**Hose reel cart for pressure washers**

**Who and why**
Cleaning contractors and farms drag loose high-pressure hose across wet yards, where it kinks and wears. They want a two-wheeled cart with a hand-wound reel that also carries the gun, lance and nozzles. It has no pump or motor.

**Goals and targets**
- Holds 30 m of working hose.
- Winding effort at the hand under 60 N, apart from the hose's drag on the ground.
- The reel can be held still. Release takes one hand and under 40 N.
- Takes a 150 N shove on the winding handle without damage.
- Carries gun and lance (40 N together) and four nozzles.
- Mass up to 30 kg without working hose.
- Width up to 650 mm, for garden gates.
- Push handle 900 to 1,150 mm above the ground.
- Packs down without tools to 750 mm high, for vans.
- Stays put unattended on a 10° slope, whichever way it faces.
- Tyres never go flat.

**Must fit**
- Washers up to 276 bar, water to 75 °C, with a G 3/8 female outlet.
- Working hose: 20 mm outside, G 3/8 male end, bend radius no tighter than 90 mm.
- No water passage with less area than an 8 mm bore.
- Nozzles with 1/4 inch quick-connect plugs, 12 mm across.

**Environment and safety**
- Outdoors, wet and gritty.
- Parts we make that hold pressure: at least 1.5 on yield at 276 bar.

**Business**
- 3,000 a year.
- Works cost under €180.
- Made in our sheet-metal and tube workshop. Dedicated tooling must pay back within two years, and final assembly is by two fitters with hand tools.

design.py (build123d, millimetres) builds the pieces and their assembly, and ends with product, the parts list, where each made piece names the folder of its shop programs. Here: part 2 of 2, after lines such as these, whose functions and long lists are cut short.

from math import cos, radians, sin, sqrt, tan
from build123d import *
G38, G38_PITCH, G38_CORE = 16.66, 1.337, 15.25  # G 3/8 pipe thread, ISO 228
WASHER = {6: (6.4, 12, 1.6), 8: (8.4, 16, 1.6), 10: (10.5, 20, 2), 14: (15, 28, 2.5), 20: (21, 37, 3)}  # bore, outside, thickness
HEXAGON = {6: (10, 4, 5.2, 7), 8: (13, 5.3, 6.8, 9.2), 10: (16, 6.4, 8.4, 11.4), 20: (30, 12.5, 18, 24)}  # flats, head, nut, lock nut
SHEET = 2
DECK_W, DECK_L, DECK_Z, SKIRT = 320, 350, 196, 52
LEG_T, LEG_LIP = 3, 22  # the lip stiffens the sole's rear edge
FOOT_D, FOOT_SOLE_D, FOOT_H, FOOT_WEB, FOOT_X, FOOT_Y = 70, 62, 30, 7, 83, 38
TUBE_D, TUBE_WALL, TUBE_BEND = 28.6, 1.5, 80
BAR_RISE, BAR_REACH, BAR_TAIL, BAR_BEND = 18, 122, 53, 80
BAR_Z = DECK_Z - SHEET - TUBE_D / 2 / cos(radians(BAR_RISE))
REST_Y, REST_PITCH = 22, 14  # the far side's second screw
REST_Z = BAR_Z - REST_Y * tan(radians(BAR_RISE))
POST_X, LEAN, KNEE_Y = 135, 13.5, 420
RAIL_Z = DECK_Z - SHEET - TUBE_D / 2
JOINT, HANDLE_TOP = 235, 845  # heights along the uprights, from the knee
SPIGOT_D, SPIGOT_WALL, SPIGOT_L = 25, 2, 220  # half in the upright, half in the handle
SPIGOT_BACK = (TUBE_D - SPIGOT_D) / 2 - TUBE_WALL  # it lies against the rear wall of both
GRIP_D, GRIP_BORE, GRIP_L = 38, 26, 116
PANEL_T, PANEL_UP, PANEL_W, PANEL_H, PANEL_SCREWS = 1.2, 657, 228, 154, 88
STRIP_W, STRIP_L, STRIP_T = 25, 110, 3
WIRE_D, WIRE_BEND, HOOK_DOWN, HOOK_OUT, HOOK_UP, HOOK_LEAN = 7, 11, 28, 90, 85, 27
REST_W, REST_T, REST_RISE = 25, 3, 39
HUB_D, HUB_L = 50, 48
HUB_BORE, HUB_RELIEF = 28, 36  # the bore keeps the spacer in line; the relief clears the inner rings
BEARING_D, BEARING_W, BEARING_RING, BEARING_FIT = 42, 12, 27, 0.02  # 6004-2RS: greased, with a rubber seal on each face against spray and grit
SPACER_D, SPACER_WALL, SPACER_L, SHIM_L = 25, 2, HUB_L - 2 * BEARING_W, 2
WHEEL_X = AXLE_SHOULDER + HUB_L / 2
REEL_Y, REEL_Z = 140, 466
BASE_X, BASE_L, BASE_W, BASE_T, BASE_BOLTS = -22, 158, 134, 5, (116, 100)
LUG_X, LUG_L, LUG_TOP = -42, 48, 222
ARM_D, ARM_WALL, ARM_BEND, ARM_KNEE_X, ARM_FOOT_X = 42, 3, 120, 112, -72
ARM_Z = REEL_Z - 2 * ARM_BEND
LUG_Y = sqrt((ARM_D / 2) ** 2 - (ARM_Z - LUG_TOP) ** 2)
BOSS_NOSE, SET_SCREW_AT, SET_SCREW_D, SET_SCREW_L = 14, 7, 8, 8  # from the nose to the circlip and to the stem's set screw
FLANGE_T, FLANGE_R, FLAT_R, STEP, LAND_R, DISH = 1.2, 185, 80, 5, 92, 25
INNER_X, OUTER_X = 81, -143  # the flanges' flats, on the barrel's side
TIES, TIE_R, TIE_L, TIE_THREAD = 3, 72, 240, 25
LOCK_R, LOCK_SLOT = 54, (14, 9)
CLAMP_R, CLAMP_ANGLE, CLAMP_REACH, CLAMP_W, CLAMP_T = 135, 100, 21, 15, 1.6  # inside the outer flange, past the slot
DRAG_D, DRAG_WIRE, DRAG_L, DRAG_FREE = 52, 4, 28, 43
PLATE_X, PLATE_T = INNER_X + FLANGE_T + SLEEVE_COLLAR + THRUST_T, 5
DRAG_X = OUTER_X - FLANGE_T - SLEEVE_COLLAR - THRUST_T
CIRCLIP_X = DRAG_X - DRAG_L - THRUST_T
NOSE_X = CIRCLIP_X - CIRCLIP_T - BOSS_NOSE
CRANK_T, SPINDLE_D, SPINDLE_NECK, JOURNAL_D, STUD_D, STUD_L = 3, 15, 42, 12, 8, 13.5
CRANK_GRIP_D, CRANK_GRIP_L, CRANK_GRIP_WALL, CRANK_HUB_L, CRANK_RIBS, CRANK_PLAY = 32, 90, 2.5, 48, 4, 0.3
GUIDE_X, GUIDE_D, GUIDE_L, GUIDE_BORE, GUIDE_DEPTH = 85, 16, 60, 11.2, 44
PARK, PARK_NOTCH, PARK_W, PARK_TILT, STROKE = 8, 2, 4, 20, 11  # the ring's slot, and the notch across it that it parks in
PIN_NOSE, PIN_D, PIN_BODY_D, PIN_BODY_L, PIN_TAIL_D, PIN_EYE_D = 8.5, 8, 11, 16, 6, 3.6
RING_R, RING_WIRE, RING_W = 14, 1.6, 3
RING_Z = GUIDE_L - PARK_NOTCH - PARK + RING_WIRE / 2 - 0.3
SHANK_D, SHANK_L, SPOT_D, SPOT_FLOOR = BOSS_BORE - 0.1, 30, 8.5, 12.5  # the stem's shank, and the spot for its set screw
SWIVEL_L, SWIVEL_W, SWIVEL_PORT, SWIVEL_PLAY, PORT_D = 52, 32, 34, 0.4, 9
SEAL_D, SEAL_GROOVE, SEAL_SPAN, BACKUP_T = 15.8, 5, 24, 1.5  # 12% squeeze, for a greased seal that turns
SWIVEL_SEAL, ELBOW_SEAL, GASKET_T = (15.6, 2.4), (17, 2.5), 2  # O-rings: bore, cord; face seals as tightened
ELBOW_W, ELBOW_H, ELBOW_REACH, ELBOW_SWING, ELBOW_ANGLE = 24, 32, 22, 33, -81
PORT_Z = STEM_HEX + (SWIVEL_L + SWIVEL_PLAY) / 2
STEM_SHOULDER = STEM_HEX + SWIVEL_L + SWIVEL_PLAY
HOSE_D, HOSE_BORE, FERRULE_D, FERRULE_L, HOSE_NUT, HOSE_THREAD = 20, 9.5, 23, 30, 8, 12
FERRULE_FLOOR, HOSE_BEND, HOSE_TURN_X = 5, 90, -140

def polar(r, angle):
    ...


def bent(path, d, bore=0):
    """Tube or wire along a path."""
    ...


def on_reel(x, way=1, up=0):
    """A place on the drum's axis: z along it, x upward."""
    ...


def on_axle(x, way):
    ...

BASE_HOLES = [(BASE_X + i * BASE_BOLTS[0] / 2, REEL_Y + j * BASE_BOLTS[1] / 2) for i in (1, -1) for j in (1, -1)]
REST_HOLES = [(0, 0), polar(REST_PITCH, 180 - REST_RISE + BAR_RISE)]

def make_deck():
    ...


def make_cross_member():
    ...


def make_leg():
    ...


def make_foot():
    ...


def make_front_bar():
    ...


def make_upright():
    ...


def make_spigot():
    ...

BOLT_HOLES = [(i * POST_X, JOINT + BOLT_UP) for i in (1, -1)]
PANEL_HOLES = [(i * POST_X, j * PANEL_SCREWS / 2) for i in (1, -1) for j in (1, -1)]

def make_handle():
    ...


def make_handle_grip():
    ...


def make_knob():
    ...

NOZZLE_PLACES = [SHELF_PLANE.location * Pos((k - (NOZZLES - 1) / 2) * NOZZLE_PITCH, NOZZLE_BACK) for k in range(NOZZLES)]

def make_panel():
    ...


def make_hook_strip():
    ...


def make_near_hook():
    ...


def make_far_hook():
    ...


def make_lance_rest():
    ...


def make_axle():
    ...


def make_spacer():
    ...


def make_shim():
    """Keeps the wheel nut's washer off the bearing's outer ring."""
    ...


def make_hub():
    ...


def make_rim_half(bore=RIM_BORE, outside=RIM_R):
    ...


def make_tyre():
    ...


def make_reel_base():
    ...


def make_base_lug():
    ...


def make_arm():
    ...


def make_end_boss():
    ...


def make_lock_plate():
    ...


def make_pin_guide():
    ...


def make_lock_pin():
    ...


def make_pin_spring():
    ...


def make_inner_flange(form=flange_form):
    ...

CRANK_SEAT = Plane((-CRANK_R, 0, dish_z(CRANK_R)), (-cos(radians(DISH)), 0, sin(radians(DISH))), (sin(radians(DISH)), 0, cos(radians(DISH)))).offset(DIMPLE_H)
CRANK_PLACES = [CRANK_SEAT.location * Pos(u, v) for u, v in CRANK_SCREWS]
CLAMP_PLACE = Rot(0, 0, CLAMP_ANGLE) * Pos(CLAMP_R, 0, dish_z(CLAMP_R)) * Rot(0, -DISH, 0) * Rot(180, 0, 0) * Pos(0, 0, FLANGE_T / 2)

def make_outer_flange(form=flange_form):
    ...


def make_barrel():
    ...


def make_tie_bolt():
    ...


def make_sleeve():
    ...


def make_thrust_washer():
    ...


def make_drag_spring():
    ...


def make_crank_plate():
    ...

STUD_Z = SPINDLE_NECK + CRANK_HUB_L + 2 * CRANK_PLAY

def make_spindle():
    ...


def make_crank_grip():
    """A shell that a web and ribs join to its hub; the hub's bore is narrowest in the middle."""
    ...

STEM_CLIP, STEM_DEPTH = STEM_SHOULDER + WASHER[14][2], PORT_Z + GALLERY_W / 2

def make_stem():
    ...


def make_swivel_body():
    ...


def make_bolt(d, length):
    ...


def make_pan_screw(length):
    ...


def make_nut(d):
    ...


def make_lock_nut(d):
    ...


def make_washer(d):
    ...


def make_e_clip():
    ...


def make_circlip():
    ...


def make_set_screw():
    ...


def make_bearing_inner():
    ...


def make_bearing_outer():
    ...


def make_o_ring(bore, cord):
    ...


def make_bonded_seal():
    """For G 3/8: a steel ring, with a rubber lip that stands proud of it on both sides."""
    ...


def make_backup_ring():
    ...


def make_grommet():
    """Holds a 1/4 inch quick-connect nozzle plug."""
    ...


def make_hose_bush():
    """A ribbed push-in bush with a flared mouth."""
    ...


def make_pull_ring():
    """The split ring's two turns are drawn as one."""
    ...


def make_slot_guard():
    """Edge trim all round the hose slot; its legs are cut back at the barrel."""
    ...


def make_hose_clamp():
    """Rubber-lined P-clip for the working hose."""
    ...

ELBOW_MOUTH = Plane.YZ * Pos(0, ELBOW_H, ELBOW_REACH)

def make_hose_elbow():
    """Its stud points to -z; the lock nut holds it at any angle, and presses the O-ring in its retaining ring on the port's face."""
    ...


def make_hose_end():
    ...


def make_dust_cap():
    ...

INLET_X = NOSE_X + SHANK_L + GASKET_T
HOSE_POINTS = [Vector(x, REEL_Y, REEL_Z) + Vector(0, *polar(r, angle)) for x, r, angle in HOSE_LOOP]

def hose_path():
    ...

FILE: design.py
def make_hose():
    return bent(hose_path(), HOSE_D, HOSE_BORE)


if __name__ == "__main__":
    SIDES, FLIP = (1, -1), Rot(180, 0, 0)
    post = Pos(0, KNEE_Y, RAIL_Z) * Rot(90 - LEAN, 0, 0)  # y up the handle, z forward
    panel = post * Pos(0, PANEL_UP, TUBE_D / 2)
    bar = Pos(0, 0, BAR_Z) * Rot(-BAR_RISE, 0, 0)
    strips = [post * Pos(s * POST_X, PANEL_UP, -TUBE_D / 2 - STRIP_T) for s in SIDES]
    knobs = [post * Pos(x, y, -TUBE_D / 2) * FLIP for x, y in BOLT_HOLES]
    leg = Pos(0, SHEET - LEG_T, FOOT_H)
    feet = [leg * Pos(s * FOOT_X, FOOT_Y, -FOOT_H) for s in SIDES]
    rest = Plane((-DECK_W / 2, REST_Y, REST_Z), (0, *polar(1, 180 - REST_RISE)), (-1, 0, 0)).location
    wheels = [on_axle(s * WHEEL_X, s) for s in SIDES]
    races = [w * Pos(0, 0, z) for w in wheels for z in (HUB_L / 2 - BEARING_W, -HUB_L / 2)]
    inner, outer = on_reel(INNER_X), on_reel(OUTER_X, -1)
    ties = [Rot(0, 0, k * 360 / TIES) * Pos(TIE_R, 0, FLANGE_T) for k in range(TIES)]
    cranks = [outer * place for place in CRANK_PLACES]
    spindle = outer * Pos(CRANK_SEAT.offset(CRANK_T).origin)
    lock = on_reel(GUIDE_X, 1, LOCK_R) * Rot(0, 0, PARK_TILT)
    clamp = outer * CLAMP_PLACE
    stem = on_reel(NOSE_X, -1) * Rot(0, 0, -90)  # its set screw faces forward
    swivel = on_reel(NOSE_X - PORT_Z, -1) * Rot(0, 0, ELBOW_ANGLE)
    elbow = swivel * Plane.YZ.offset(SWIVEL_PORT).location * Rot(0, 0, -ELBOW_SWING)
    hose_end = Plane(HOSE_POINTS[-1], z_dir=-(hose_path() % 1)).location * Pos(0, 0, -HOSE_NUT - FERRULE_FLOOR)
    w6, w8, w10, w20 = (WASHER[d][2] for d in (6, 8, 10, 20))

    foot, upright, spigot, knob, hook_strip = make_foot(), make_upright(), make_spigot(), make_knob(), make_hook_strip()
    spacer, hub, rim_half, tyre = make_spacer(), make_hub(), make_rim_half(), make_tyre()
    sleeve, thrust_washer, tie_bolt = make_sleeve(), make_thrust_washer(), make_tie_bolt()
    cross_member, shim, base_lug = make_cross_member(), make_shim(), make_base_lug()
    washer, lock_nut = {d: make_washer(d) for d in WASHER}, {d: make_lock_nut(d) for d in HEXAGON}

    assembly = Compound(children=[
        Pos(0, 0, DECK_Z) * make_deck(),  # Deck-1
        *[Pos(0, y, DECK_Z - SHEET) * cross_member for _, y in BASE_HOLES[:2]],  # Cross member
        leg * make_leg(),  # Leg-1
        bar * make_front_bar(),  # Front bar-1
        *[post * Pos(s * POST_X, 0) * upright for s in SIDES],  # Upright
        *[post * Pos(s * POST_X, JOINT, -SPIGOT_BACK) * spigot for s in SIDES],  # Spigot
        on_axle(0, 1) * make_axle(),  # Axle-1
        *[f * foot for f in feet],  # Foot
        *[f * Pos(0, 0, FOOT_H - FOOT_WEB - w8) * washer[8] for f in feet],  # Foot washer
        *[f * Pos(0, 0, FOOT_H - FOOT_WEB - w8) * FLIP * make_bolt(8, 25) for f in feet],  # Foot bolt
        *[f * Pos(0, 0, FOOT_H + LEG_T) * lock_nut[8] for f in feet],  # Foot nut
        rest * make_lance_rest(),  # Lance rest-1
        *[rest * Pos(u, v, REST_T) * make_pan_screw(45) for u, v in REST_HOLES],  # Rest screw
        *[rest * Pos(u, v, -SHEET - TUBE_D) * FLIP * lock_nut[6] for u, v in REST_HOLES],  # Rest nut
        post * make_handle(),  # Handle-1
        post * Pos(-GRIP_L / 2, HANDLE_TOP) * Rot(0, 90, 0) * make_handle_grip(),  # Handle grip-1
        *[k * Pos(0, 0, -TUBE_WALL - SPIGOT_D) * FLIP * make_bolt(8, 40) for k in knobs],  # Handle bolt
        *[k * washer[8] for k in knobs],  # Knob washer
        *[k * Pos(0, 0, w8) * knob for k in knobs],  # Knob
        *[k * Pos(0, 0, w8) * make_nut(8) for k in knobs],  # Knob nut
        panel * make_panel(),  # Panel-1
        *[panel * place * make_grommet() for place in NOZZLE_PLACES],  # Grommet
        *[panel * Pos(x, y, PANEL_T) * make_pan_screw(45) for x, y in PANEL_HOLES],  # Panel screw
        *[panel * Pos(x, y, -TUBE_D - STRIP_T) * FLIP * lock_nut[6] for x, y in PANEL_HOLES],  # Panel nut
        *[s * hook_strip for s in strips],  # Hook strip
        strips[0] * Pos(0, -HOOK_DOWN, -WIRE_D / 2) * make_near_hook(),  # Near hook-1
        strips[1] * Pos(0, -HOOK_DOWN, -WIRE_D / 2) * make_far_hook(),  # Far hook-1
        *[w * hub for w in wheels],  # Hub
        *[w * turn * rim_half for w in wheels for turn in (Pos(), FLIP)],  # Rim half
        *[w * tyre for w in wheels],  # Tyre
        *[r * make_bearing_outer() for r in races],  # Bearing outer ring
        *[r * make_bearing_inner() for r in races],  # Bearing inner ring
        *[w * Pos(0, 0, -SPACER_L / 2) * spacer for w in wheels],  # Spacer
        *[w * Pos(0, 0, HUB_L / 2) * shim for w in wheels],  # Shim
        *[w * Pos(0, 0, HUB_L / 2 + SHIM_L) * washer[20] for w in wheels],  # Axle washer
        *[w * Pos(0, 0, HUB_L / 2 + SHIM_L + w20) * lock_nut[20] for w in wheels],  # Axle nut
        Pos(BASE_X, REEL_Y, DECK_Z) * make_reel_base(),  # Reel base-1
        *[Pos(LUG_X, REEL_Y + s * LUG_Y, DECK_Z + BASE_T) * Rot(90, 90 + 90 * s, 0) * base_lug for s in SIDES],  # Base lug
        *[Pos(x, y, DECK_Z + z) * washer[10] for z in (BASE_T, -2 * SHEET - w10) for x, y in BASE_HOLES],  # Base washer
        *[Pos(x, y, DECK_Z + BASE_T + w10) * make_bolt(10, 30) for x, y in BASE_HOLES],  # Base bolt
        *[Pos(x, y, DECK_Z - 2 * SHEET - w10) * FLIP * lock_nut[10] for x, y in BASE_HOLES],  # Base nut
        Pos(0, REEL_Y, REEL_Z) * Rot(90, 0, 0) * make_arm(),  # Arm-1
        stem * make_end_boss(),  # End boss-1
        on_reel(ARM_FOOT_X, -1, ARM_Z - REEL_Z) * make_hose_bush(),  # Hose bush-1
        on_reel(PLATE_X) * make_lock_plate(),  # Lock plate-1

        lock * make_pin_guide(),  # Pin guide-1
        lock * make_lock_pin(),  # Lock pin-1
        lock * Pos(0, 0, PIN_BODY_L) * make_pin_spring(),  # Pin spring-1
        lock * Pos(0, 0, RING_Z + RING_R) * make_pull_ring(),  # Pull ring-1
        inner * make_inner_flange(),  # Inner flange-1
        outer * make_outer_flange(),  # Outer flange-1
        on_reel(OUTER_X - STEP) * make_barrel(),  # Barrel-1
        *[f * Pos(0, 0, FLANGE_T) * sleeve for f in (inner, outer)],  # Sleeve
        *[place * thrust_washer for place in (on_reel(PLATE_X, -1), on_reel(DRAG_X), on_reel(CIRCLIP_X))],  # Thrust washer
        *[inner * t * Pos(0, 0, w6) * tie_bolt for t in ties],  # Tie bolt

        *[f * t * washer[6] for f in (inner, outer) for t in ties],  # Tie washer
        *[outer * t * Pos(0, 0, w6) * lock_nut[6] for t in ties],  # Tie nut
        clamp * make_hose_clamp(),  # Hose clamp-1
        clamp * Pos(0, 0, CLAMP_T) * make_pan_screw(14),  # Clamp screw-1
        clamp * Pos(0, 0, -FLANGE_T) * FLIP * lock_nut[6],  # Clamp nut-1
        outer * make_slot_guard(),  # Slot guard-1
        outer * CRANK_SEAT.location * make_crank_plate(),  # Crank plate-1
        *[c * Pos(0, 0, -FLANGE_T) * FLIP * make_pan_screw(14) for c in cranks],  # Crank screw
        *[c * Pos(0, 0, CRANK_T) * lock_nut[6] for c in cranks],  # Crank nut
        spindle * make_spindle(),  # Spindle-1
        spindle * Pos(0, 0, SPINDLE_NECK + CRANK_PLAY + CRANK_HUB_L / 2) * make_crank_grip(),  # Crank grip-1
        spindle * Pos(0, 0, STUD_Z) * washer[8],  # Grip washer-1
        spindle * Pos(0, 0, STUD_Z + w8) * lock_nut[8],  # Grip nut-1
        on_reel(DRAG_X, -1) * make_drag_spring(),  # Drag spring-1
        on_reel(CIRCLIP_X, -1) * make_circlip(),  # Drum circlip-1
        stem * make_stem(),  # Stem-1
        stem * Plane.YZ.location * Pos(0, -SET_SCREW_AT, SPOT_FLOOR - 0.5 + SET_SCREW_L) * make_set_screw(),  # Stem screw-1
        *[stem * Pos(0, 0, PORT_Z + s * (SEAL_SPAN - BACKUP_T) / 2) * make_o_ring(*SWIVEL_SEAL) for s in SIDES],  # O-ring
        *[stem * Pos(0, 0, PORT_Z + s * (SEAL_SPAN + SEAL_GROOVE - BACKUP_T) / 2 - BACKUP_T / 2) * make_backup_ring() for s in SIDES],  # Backup ring
        swivel * make_swivel_body(),  # Swivel body-1
        stem * Pos(0, 0, STEM_SHOULDER) * washer[14],  # Swivel washer-1
        stem * Pos(0, 0, STEM_CLIP) * make_e_clip(),  # Swivel clip-1
        elbow * make_hose_elbow(),  # Hose elbow-1
        elbow * Pos(0, 0, GASKET_T / 2) * make_o_ring(*ELBOW_SEAL),  # Elbow seal-1
        on_reel(INLET_X, -1) * make_bonded_seal(),  # Bonded seal-1
        make_hose(),  # Link hose-1
        *[place * make_hose_end() for place in (hose_end, on_reel(INLET_X))],  # Hose end
        hose_end * make_dust_cap(),  # Dust cap-1
    ])

    GREY, BLACK, STEEL, MILD, DRAWN, STAINLESS = "#66666a paint", "black paint", "stainless steel", "mild steel S235", "steel DC01", "stainless steel 304"
    STRONG, SPRING = "structural steel S355", "stainless spring steel 301"
    LINK = "link hose 3/8 inch x 2 m, 400 bar, bend radius 90, EPDM, with stainless G 3/8 male ends"
    made = {
        "Deck": (MILD, GREY), "Leg": (MILD, GREY), "Front bar": (MILD, GREY), "Upright": (MILD, GREY), "Spigot": (MILD, GREY), "Axle": (MILD, GREY),
        "Cross member": (MILD, GREY), "Shim": (MILD, "zinc steel"),
        "Foot": ("rubber EPDM", "#80868a plastic"), "Lance rest": (STRONG, BLACK), "Handle": (MILD, GREY), "Handle grip": ("foam", "black rubber"),
        "Knob": ("PA6", "black plastic"), "Panel": (DRAWN, BLACK), "Hook strip": (MILD, BLACK), "Near hook": (STRONG, BLACK), "Far hook": (STRONG, BLACK),
        "Hub": (MILD, BLACK), "Rim half": (DRAWN, BLACK), "Tyre": ("foam", "black rubber"), "Spacer": (MILD, "zinc steel"),
        "Reel base": (MILD, BLACK), "Base lug": (MILD, BLACK), "Arm": (MILD, BLACK), "End boss": (MILD, BLACK), "Lock plate": (MILD, BLACK), "Pin guide": (STAINLESS, BLACK),
        "Lock pin": (STAINLESS, STEEL), "Pin spring": (SPRING, STEEL), "Inner flange": (DRAWN, BLACK), "Outer flange": (DRAWN, BLACK), "Barrel": (DRAWN, BLACK),
        "Sleeve": ("acetal (POM)", "black plastic"), "Thrust washer": (STAINLESS, STEEL), "Drag spring": (SPRING, STEEL),
        "Tie bolt": ("cold-heading steel C10C", "zinc steel"), "Crank plate": (MILD, "zinc steel"), "Spindle": (MILD, "zinc steel"),
        "Crank grip": ("PP", "black plastic"), "Stem": (STAINLESS, STEEL), "Swivel body": ("brass C360", "brass")}
    standard = {
        "Foot washer": "ISO7089 M8", "Foot bolt": "ISO4017 M8x25", "Foot nut": "ISO7040 M8", "Rest screw": "ISO7045 M6x45", "Rest nut": "ISO7040 M6",
        "Handle bolt": "ISO4017 M8x40", "Knob washer": "ISO7089 M8", "Knob nut": "ISO4032 M8", "Panel screw": "ISO7045 M6x45", "Panel nut": "ISO7040 M6",
        "Axle washer": "ISO7089 M20", "Axle nut": "ISO7040 M20", "Base washer": "ISO7089 M10", "Base bolt": "ISO4017 M10x30", "Base nut": "ISO7040 M10",
        "Tie washer": "ISO7089 M6", "Tie nut": "ISO7040 M6", "Crank screw": "ISO7045 M6x14", "Crank nut": "ISO7040 M6",
        "Clamp screw": "ISO7045 M6x14", "Clamp nut": "ISO7040 M6", "Grip washer": "ISO7089 M8", "Grip nut": "ISO7040 M8"}
    pieces = {name: {"folder": name.lower().replace(" ", "_"), "material": material, "finish": finish} for name, (material, finish) in made.items()}
    pieces |= {name: {"bought": size, "finish": "zinc steel"} for name, size in standard.items()}
    pieces |= {
        "Bearing outer ring": {"bought": "BEARING 6004-2RS", "material": "bearing steel 100Cr6", "finish": "steel"},
        "Bearing inner ring": {"bought": "BEARING 6004-2RS", "material": "bearing steel 100Cr6", "finish": "steel"},
        "Swivel washer": {"bought": "ISO7089 M14", "material": STAINLESS, "finish": STEEL},
        "Swivel clip": {"bought": "DIN6799 12", "material": SPRING, "finish": STEEL},
        "Grommet": {"bought": "grommet 11 x 15", "material": "rubber EPDM", "finish": "black rubber"},
        "Drum circlip": {"bought": "circlip DIN 471, 42 x 1.75", "material": SPRING, "finish": STEEL, "flexible": True},
        "Stem screw": {"bought": "ISO4026 M8x8", "material": STAINLESS, "finish": STEEL},
        "O-ring": {"bought": "ORING 15.6x2.4", "material": "rubber NBR"},
        "Elbow seal": {"bought": "ORING 17x2.5", "material": "rubber NBR"},
        "Bonded seal": {"bought": "bonded seal for G 3/8, NBR lip in a stainless ring", "material": "rubber NBR", "finish": "black rubber"},
        "Hose bush": {"bought": "ribbed open bush for 42 x 3 tube", "material": "LDPE", "finish": "black plastic"},
        "Pull ring": {"bought": "split ring 30 x 1.6", "material": STAINLESS, "finish": STEEL},
        "Slot guard": {"bought": "edge trim 13 mm for 1.2 mm sheet", "material": "rubber EPDM", "finish": "black rubber"},
        "Hose clamp": {"bought": "rubber-lined P-clip DIN 3016, 20 x 15", "material": STAINLESS, "finish": STEEL},
        "Backup ring": {"bought": "split backup ring 15.8 x 20 x 1.5", "material": "PTFE", "finish": "white plastic", "flexible": True},
        "Link hose": {"bought": LINK, "material": "rubber EPDM", "finish": "black rubber"},
        "Hose elbow": {"bought": "adjustable elbow G 3/8 male to female, ISO 1179-3, 315 bar", "material": STAINLESS, "finish": STEEL},
        "Hose end": {"bought": LINK, "material": STAINLESS, "finish": STEEL},
        "Dust cap": {"bought": "screw-on dust cap for G 3/8", "material": "LDPE", "finish": "#f2c500 plastic"}}

    def copies(name, *numbers):
        return [f"{name}-{n}" for n in numbers or [1]]

    def put(names, way, travel):
        return {"put": names, "from": list(way), "travel": travel}

    def point(place, z=0):
        return list((place * Pos(0, 0, z)).position)

    def wheel_steps(n, way):
        a, b, back = 2 * n - 1, 2 * n, -Vector(way)
        return [{"put": copies("Hub", n)}, put(copies("Rim half", a), way, 60), put(copies("Rim half", b), back, 60),
                put(copies("Bearing outer ring", a) + copies("Bearing inner ring", a), way, 50), put(copies("Spacer", n), back, 70),
                put(copies("Bearing outer ring", b) + copies("Bearing inner ring", b), back, 50), put(copies("Tyre", n), way, 120)]

    X, NX, Y, NY, UP, DOWN = (1, 0, 0), (-1, 0, 0), (0, 1, 0), (0, -1, 0), (0, 0, 1), (0, 0, -1)
    along, front, seat, inward, port = Plane(post).y_dir, *(Plane(place).z_dir for place in (post, cranks[0], clamp, elbow))
    drag_coil, shoulder = on_reel(DRAG_X, -1, (DRAG_D - DRAG_WIRE) / 2), HUB_RELIEF / 2 + 0.5
    TWO, THREE, FOUR = (1, 2), (1, 2, 3), (1, 2, 3, 4)
    g38_stud = {"male": True, "d": G38, "pitch": G38_PITCH, "from": [0, 0, 0], "to": [0, 0, -HOSE_THREAD]}
    g38_port = g38_stud | {"male": False}
    pieces["Hose end"]["threads"], pieces["Dust cap"]["threads"] = [g38_stud], [g38_port]
    pieces["Hose elbow"]["threads"] = [g38_stud, g38_port | {"from": point(ELBOW_MOUTH), "to": point(ELBOW_MOUTH, -HOSE_THREAD)}]
    pieces["Spindle"]["threads"] = [{"male": True, "d": STUD_D, "pitch": 1.25, "from": [0, 0, STUD_Z + 1.25], "to": [0, 0, STUD_Z + STUD_L]}]

    product = {
        "name": "Hose reel cart", "yearly": 3000, "pieces": pieces,
        "bodies": {
            "frame": ["Deck-1"],
            "drum": ["Inner flange-1", "Outer flange-1", "Barrel-1", *copies("Sleeve", *TWO), *copies("Tie bolt", *THREE), *copies("Tie washer", *FOUR, 5, 6),
                     *copies("Tie nut", *THREE), "Hose clamp-1", "Clamp screw-1", "Clamp nut-1", "Slot guard-1", "Crank plate-1",
                     *copies("Crank screw", *THREE), *copies("Crank nut", *THREE), "Spindle-1", "Grip washer-1", "Grip nut-1"],
            "grip": ["Crank grip-1"], "swivel": ["Swivel body-1", "Hose elbow-1", "Elbow seal-1"], "pin": ["Lock pin-1", "Pull ring-1"],
            **{f"{side} wheel": [f"Hub-{n}", f"Tyre-{n}", *copies("Rim half", 2 * n - 1, 2 * n), *copies("Bearing outer ring", 2 * n - 1, 2 * n)]
               for n, side in ((1, "near"), (2, "far"))}},
        "joins": [
            *[["Deck-1", c, "weld"] for c in ("Cross member-1", "Cross member-2", "Leg-1", "Front bar-1", "Upright-1", "Upright-2", "Axle-1")],  # MIG
            *[["Cross member-1", f"Upright-{n}", "weld"] for n in TWO],  # MIG
            *[[f"Upright-{n}", f"Spigot-{n}", "weld"] for n in TWO],  # TIG all round the upright's mouth, and a plug weld
            ["Hook strip-1", "Near hook-1", "weld"], ["Hook strip-2", "Far hook-1", "weld"], ["Crank plate-1", "Spindle-1", "weld"],  # MIG
            *[[f"Hub-{(n + 1) // 2}", f"Rim half-{n}", "weld"] for n in FOUR],  # MIG
            ["Rim half-1", "Rim half-2", "weld"], ["Rim half-3", "Rim half-4", "weld"],  # spot welds
            *[[c, f"Base lug-{n}", "weld"] for c in ("Reel base-1", "Arm-1") for n in TWO],  # MIG
            ["Arm-1", "End boss-1", "weld"], ["Arm-1", "Lock plate-1", "weld"],  # MIG, the lock plate from its outer side
            ["Lock plate-1", "Pin guide-1", "weld"],  # TIG, 309L filler
            *[[f"Hub-{(n + 1) // 2}", f"Bearing outer ring-{n}", "press"] for n in FOUR],
            *[[f"Tyre-{(n + 1) // 2}", f"Rim half-{n}", "press"] for n in FOUR],  # pushed over the rim's lip on a soaped cone
            *[[f"Knob-{n}", f"Knob nut-{n}", "overmould"] for n in TWO],
            *[["Panel-1", f"Grommet-{n}", "snap"] for n in FOUR],
            ["Handle-1", "Handle grip-1", "press"], ["Outer flange-1", "Slot guard-1", "clamp"], ["Lock pin-1", "Pull ring-1", "linked"],
            *[["Link hose-1", f"Hose end-{n}", "crimp"] for n in TWO], ["Arm-1", "Hose bush-1", "press"]],
        "joints": [
            # pulled out and turned, the ring parks in the guide's notch and keeps the pin clear of the flange
            {"name": "lock", "type": "turn-slide", "on": "frame", "moves": "pin", "at": point(lock), "axis": X,
             "range": {"slide": [0, STROKE], "turn": [-180, 180]}, "after": {"lock.slide": PARK + PARK_NOTCH + 0.5}},
            {"name": "reel", "type": "hinge", "on": "frame", "moves": "drum", "at": point(inner), "axis": X,
             "after": {"lock.slide": PARK}, "holds_by": ["Thrust washer-2", "Sleeve-2"]},
            {"name": "grip", "type": "hinge", "on": "drum", "moves": "grip", "at": point(spindle, SPINDLE_NECK), "axis": X},
            {"name": "swivel", "type": "hinge", "on": "frame", "moves": "swivel", "at": point(stem, PORT_Z), "axis": X, "holds_by": ["O-ring-1", "Swivel body-1"]},
            *[{"name": f"{side} wheel", "type": "hinge", "on": "frame", "moves": f"{side} wheel", "at": point(w), "axis": X} for side, w in zip(("near", "far"), wheels)]],
        "stops": [{"joint": "lock.slide", "at": STROKE, "between": ["Lock pin-1", "Pin guide-1"]}, {"joint": "lock.slide", "at": 0, "between": ["Pull ring-1", "Pin guide-1"]}],
        "springs": [{"copy": "Pin spring-1", "from": ["pin", point(lock, PIN_BODY_L)], "to": ["frame", point(lock, GUIDE_DEPTH)]},
                    {"copy": "Drag spring-1", "from": ["frame", point(drag_coil)], "to": ["frame", point(drag_coil, DRAG_L)]}],
        "rolls": {"along": [0, 1, 0], "wheels": [["near wheel", "Tyre-1"], ["far wheel", "Tyre-2"]]},  # it is tipped back off its feet to roll
        "order": [
            {"put": ["Deck-1"]}, put(copies("Cross member", *TWO), DOWN, 80), put(["Front bar-1"], DOWN, 120), put(["Leg-1"], DOWN, 60), put(copies("Upright", *TWO), Y, 180),
            put(copies("Spigot", *TWO), along, 130), put(["Axle-1"], X, 460),
            put(copies("Foot", *TWO), DOWN, 30), put(copies("Foot washer", *TWO), DOWN, 40), put(copies("Foot bolt", *TWO), DOWN, 60), put(copies("Foot nut", *TWO), UP, 25),
            put(["Lance rest-1"], NX, 30), put(copies("Rest screw", *TWO), NX, 60), {"put": copies("Rest nut", *TWO), "path": [[25, 0, 0], [0, 0, -30], [0, 80, 0], [0, 0, -80]]},
            {"group": "near wheel", "steps": wheel_steps(1, X)}, put(["@near wheel"], X, 130),
            {"group": "far wheel", "steps": wheel_steps(2, NX)}, put(["@far wheel"], NX, 130),
            *[put(copies(name, n), way, 50) for n, way in zip(TWO, (X, NX)) for name in ("Shim", "Axle washer", "Axle nut")],
            {"group": "stand", "steps": [
                {"group": "base", "steps": [{"put": ["Reel base-1"]}, put(copies("Base lug", *TWO), UP, 20)]},
                {"put": ["Arm-1"]}, put(["End boss-1"], NX, 30), put(["Lock plate-1"], NX, 320), put(["Pin guide-1"], X, 30), put(["@base"], DOWN, 40),
                put(["Hose bush-1"], NX, 30), put(["Pin spring-1"], NX, 60), put(["Lock pin-1"], NX, 70), {"put": ["Pull ring-1"], "in_place": "threaded"}]},
            put(["@stand"], UP, 60), put(copies("Base washer", *FOUR), UP, 15), put(copies("Base bolt", *FOUR), UP, 40),
            put(copies("Base washer", 5, 6, 7, 8), DOWN, 25), put(copies("Base nut", *FOUR), DOWN, 25),
            {"group": "drum", "steps": [
                {"group": "crank", "steps": [{"put": ["Crank plate-1"]}, put(["Spindle-1"], NX, 20)]},
                {"group": "outer side", "steps": [
                    {"put": ["Outer flange-1"]}, put(["@crank"], seat, 30), put(copies("Crank screw", *THREE), -seat, 30), put(copies("Crank nut", *THREE), seat, 15),
                    put(["Crank grip-1"], NX, 100), put(["Grip washer-1"], NX, 50), put(["Grip nut-1"], NX, 50), put(["Slot guard-1"], NX, 20),
                    put(["Hose clamp-1"], inward, 30), put(["Clamp screw-1"], inward, 30), put(["Clamp nut-1"], -inward, 15)]},
                {"put": ["Inner flange-1"]}, put(copies("Tie washer", *THREE), X, 30), put(copies("Tie bolt", *THREE), X, 260),
                put(["Barrel-1"], NX, 260), put(["@outer side"], NX, 40), put(copies("Tie washer", 4, 5, 6), NX, 30),
                put(copies("Tie nut", *THREE), NX, 30), put(["Sleeve-1"], X, 40), put(["Sleeve-2"], NX, 40)]},
            put(["Thrust washer-1"], NX, 310), put(["@drum"], NX, 360), put(["Thrust washer-2"], NX, 70), put(["Drag spring-1"], NX, 70),
            put(["Thrust washer-3"], NX, 30), put(["Drum circlip-1"], NX, 30),
            # the link hose comes with both ends crimped on: it is fed through the arm, screwed to the stem and drawn back
            {"put": ["Link hose-1"], "in_place": "threaded"},
            {"group": "stem", "steps": [{"put": ["Stem-1"]}, put(["Bonded seal-1"], X, 20), put(["Hose end-2"], X, 25)]},
            put(["@stem"], NX, 90), put(["Stem screw-1"], NY, 15), put(["O-ring-1", "O-ring-2"], NX, 70), put(copies("Backup ring", *TWO), NX, 70),
            {"group": "swivel", "steps": [{"put": ["Swivel body-1"]}, put(["Elbow seal-1"], port, 20), put(["Hose elbow-1"], port, 25)]},
            put(["@swivel"], NX, 80), put(["Swivel washer-1"], NX, 20), put(["Swivel clip-1"], Y, 30),
            {"group": "handle", "steps": [
                {"group": "near hook", "steps": [{"put": ["Hook strip-1"]}, put(["Near hook-1"], -front, 30)]},
                {"group": "far hook", "steps": [{"put": ["Hook strip-2"]}, put(["Far hook-1"], -front, 30)]},
                {"put": ["Handle-1"]}, {"put": ["Handle grip-1"], "along": "Handle-1"}, put(["Panel-1"], front, 70), put(copies("Grommet", *FOUR), UP, 20),
                put(["@near hook"], -front, 30), put(["@far hook"], -front, 30), put(copies("Panel screw", *FOUR), front, 60), put(copies("Panel nut", *FOUR), -front, 25)]},
            put(["@handle"], along, 120), put(copies("Handle bolt", *TWO), front, 60), put(copies("Knob washer", *TWO), -front, 30),
            # each knob is moulded round its nut and screwed on
            *[step for n in TWO for step in ({"group": f"knob {n}", "steps": [{"put": [f"Knob nut-{n}"]}, put([f"Knob-{n}"], -front, 30)]}, put([f"@knob {n}"], -front, 30))],
            put(["Hose end-1"], hose_path() % 1, 30), put(["Dust cap-1"], hose_path() % 1, 25)],
        "show": [{"move": {"roll": 250}, "seconds": 1.2}, {"move": {"lock.slide": STROKE}, "seconds": 0.5}, {"move": {"lock.turn": 90}, "seconds": 0.4},
                 {"move": {"lock.slide": PARK}, "seconds": 0.2}, {"move": {"reel": 720, "swivel": 720, "grip": -720}, "seconds": 3, "steady": True},
                 {"move": {"lock.slide": STROKE}, "seconds": 0.2}, {"move": {"lock.turn": 0}, "seconds": 0.4}, {"move": {"lock.slide": 0}, "seconds": 0.3}],
        "carries": [{"on": ["Barrel-1"], "newtons": 150}, {"on": ["Near hook-1", "Far hook-1"], "newtons": 40}],  # 30 m of full hose; gun and lance
        # the hub's shoulders and the spacer match within the bearings' end play, so that neither press nor wheel nut loads the balls
        "tolerances": {"Hub": {"datums": [[shoulder, 0, SPACER_L / 2]], "features": [{"at": [shoulder, 0, -SPACER_L / 2], "place": 0.04}]},
                       "Spacer": {"datums": [[SPACER_D / 2 - 1, 0, 0]], "features": [{"at": [SPACER_D / 2 - 1, 0, SPACER_L], "place": 0.03}]}},
        "spec": {"use": "outdoor, wet", "mates": [["Hose elbow-1", "G3/8"], ["Hose end-1", "G3/8"]],
                 "loads": [{"in": c, "bar": 276} for c in ("Stem-1", "Swivel body-1")] + [{"on": "Crank grip-1", "newtons": 150, "way": [0, 1, 0]}],
                 "flows": [{"of": "water", "bar": 276, "in": point(hose_end, -HOSE_THREAD / 2), "out": point(elbow * ELBOW_MOUTH, -3), "bore": 8}]}}
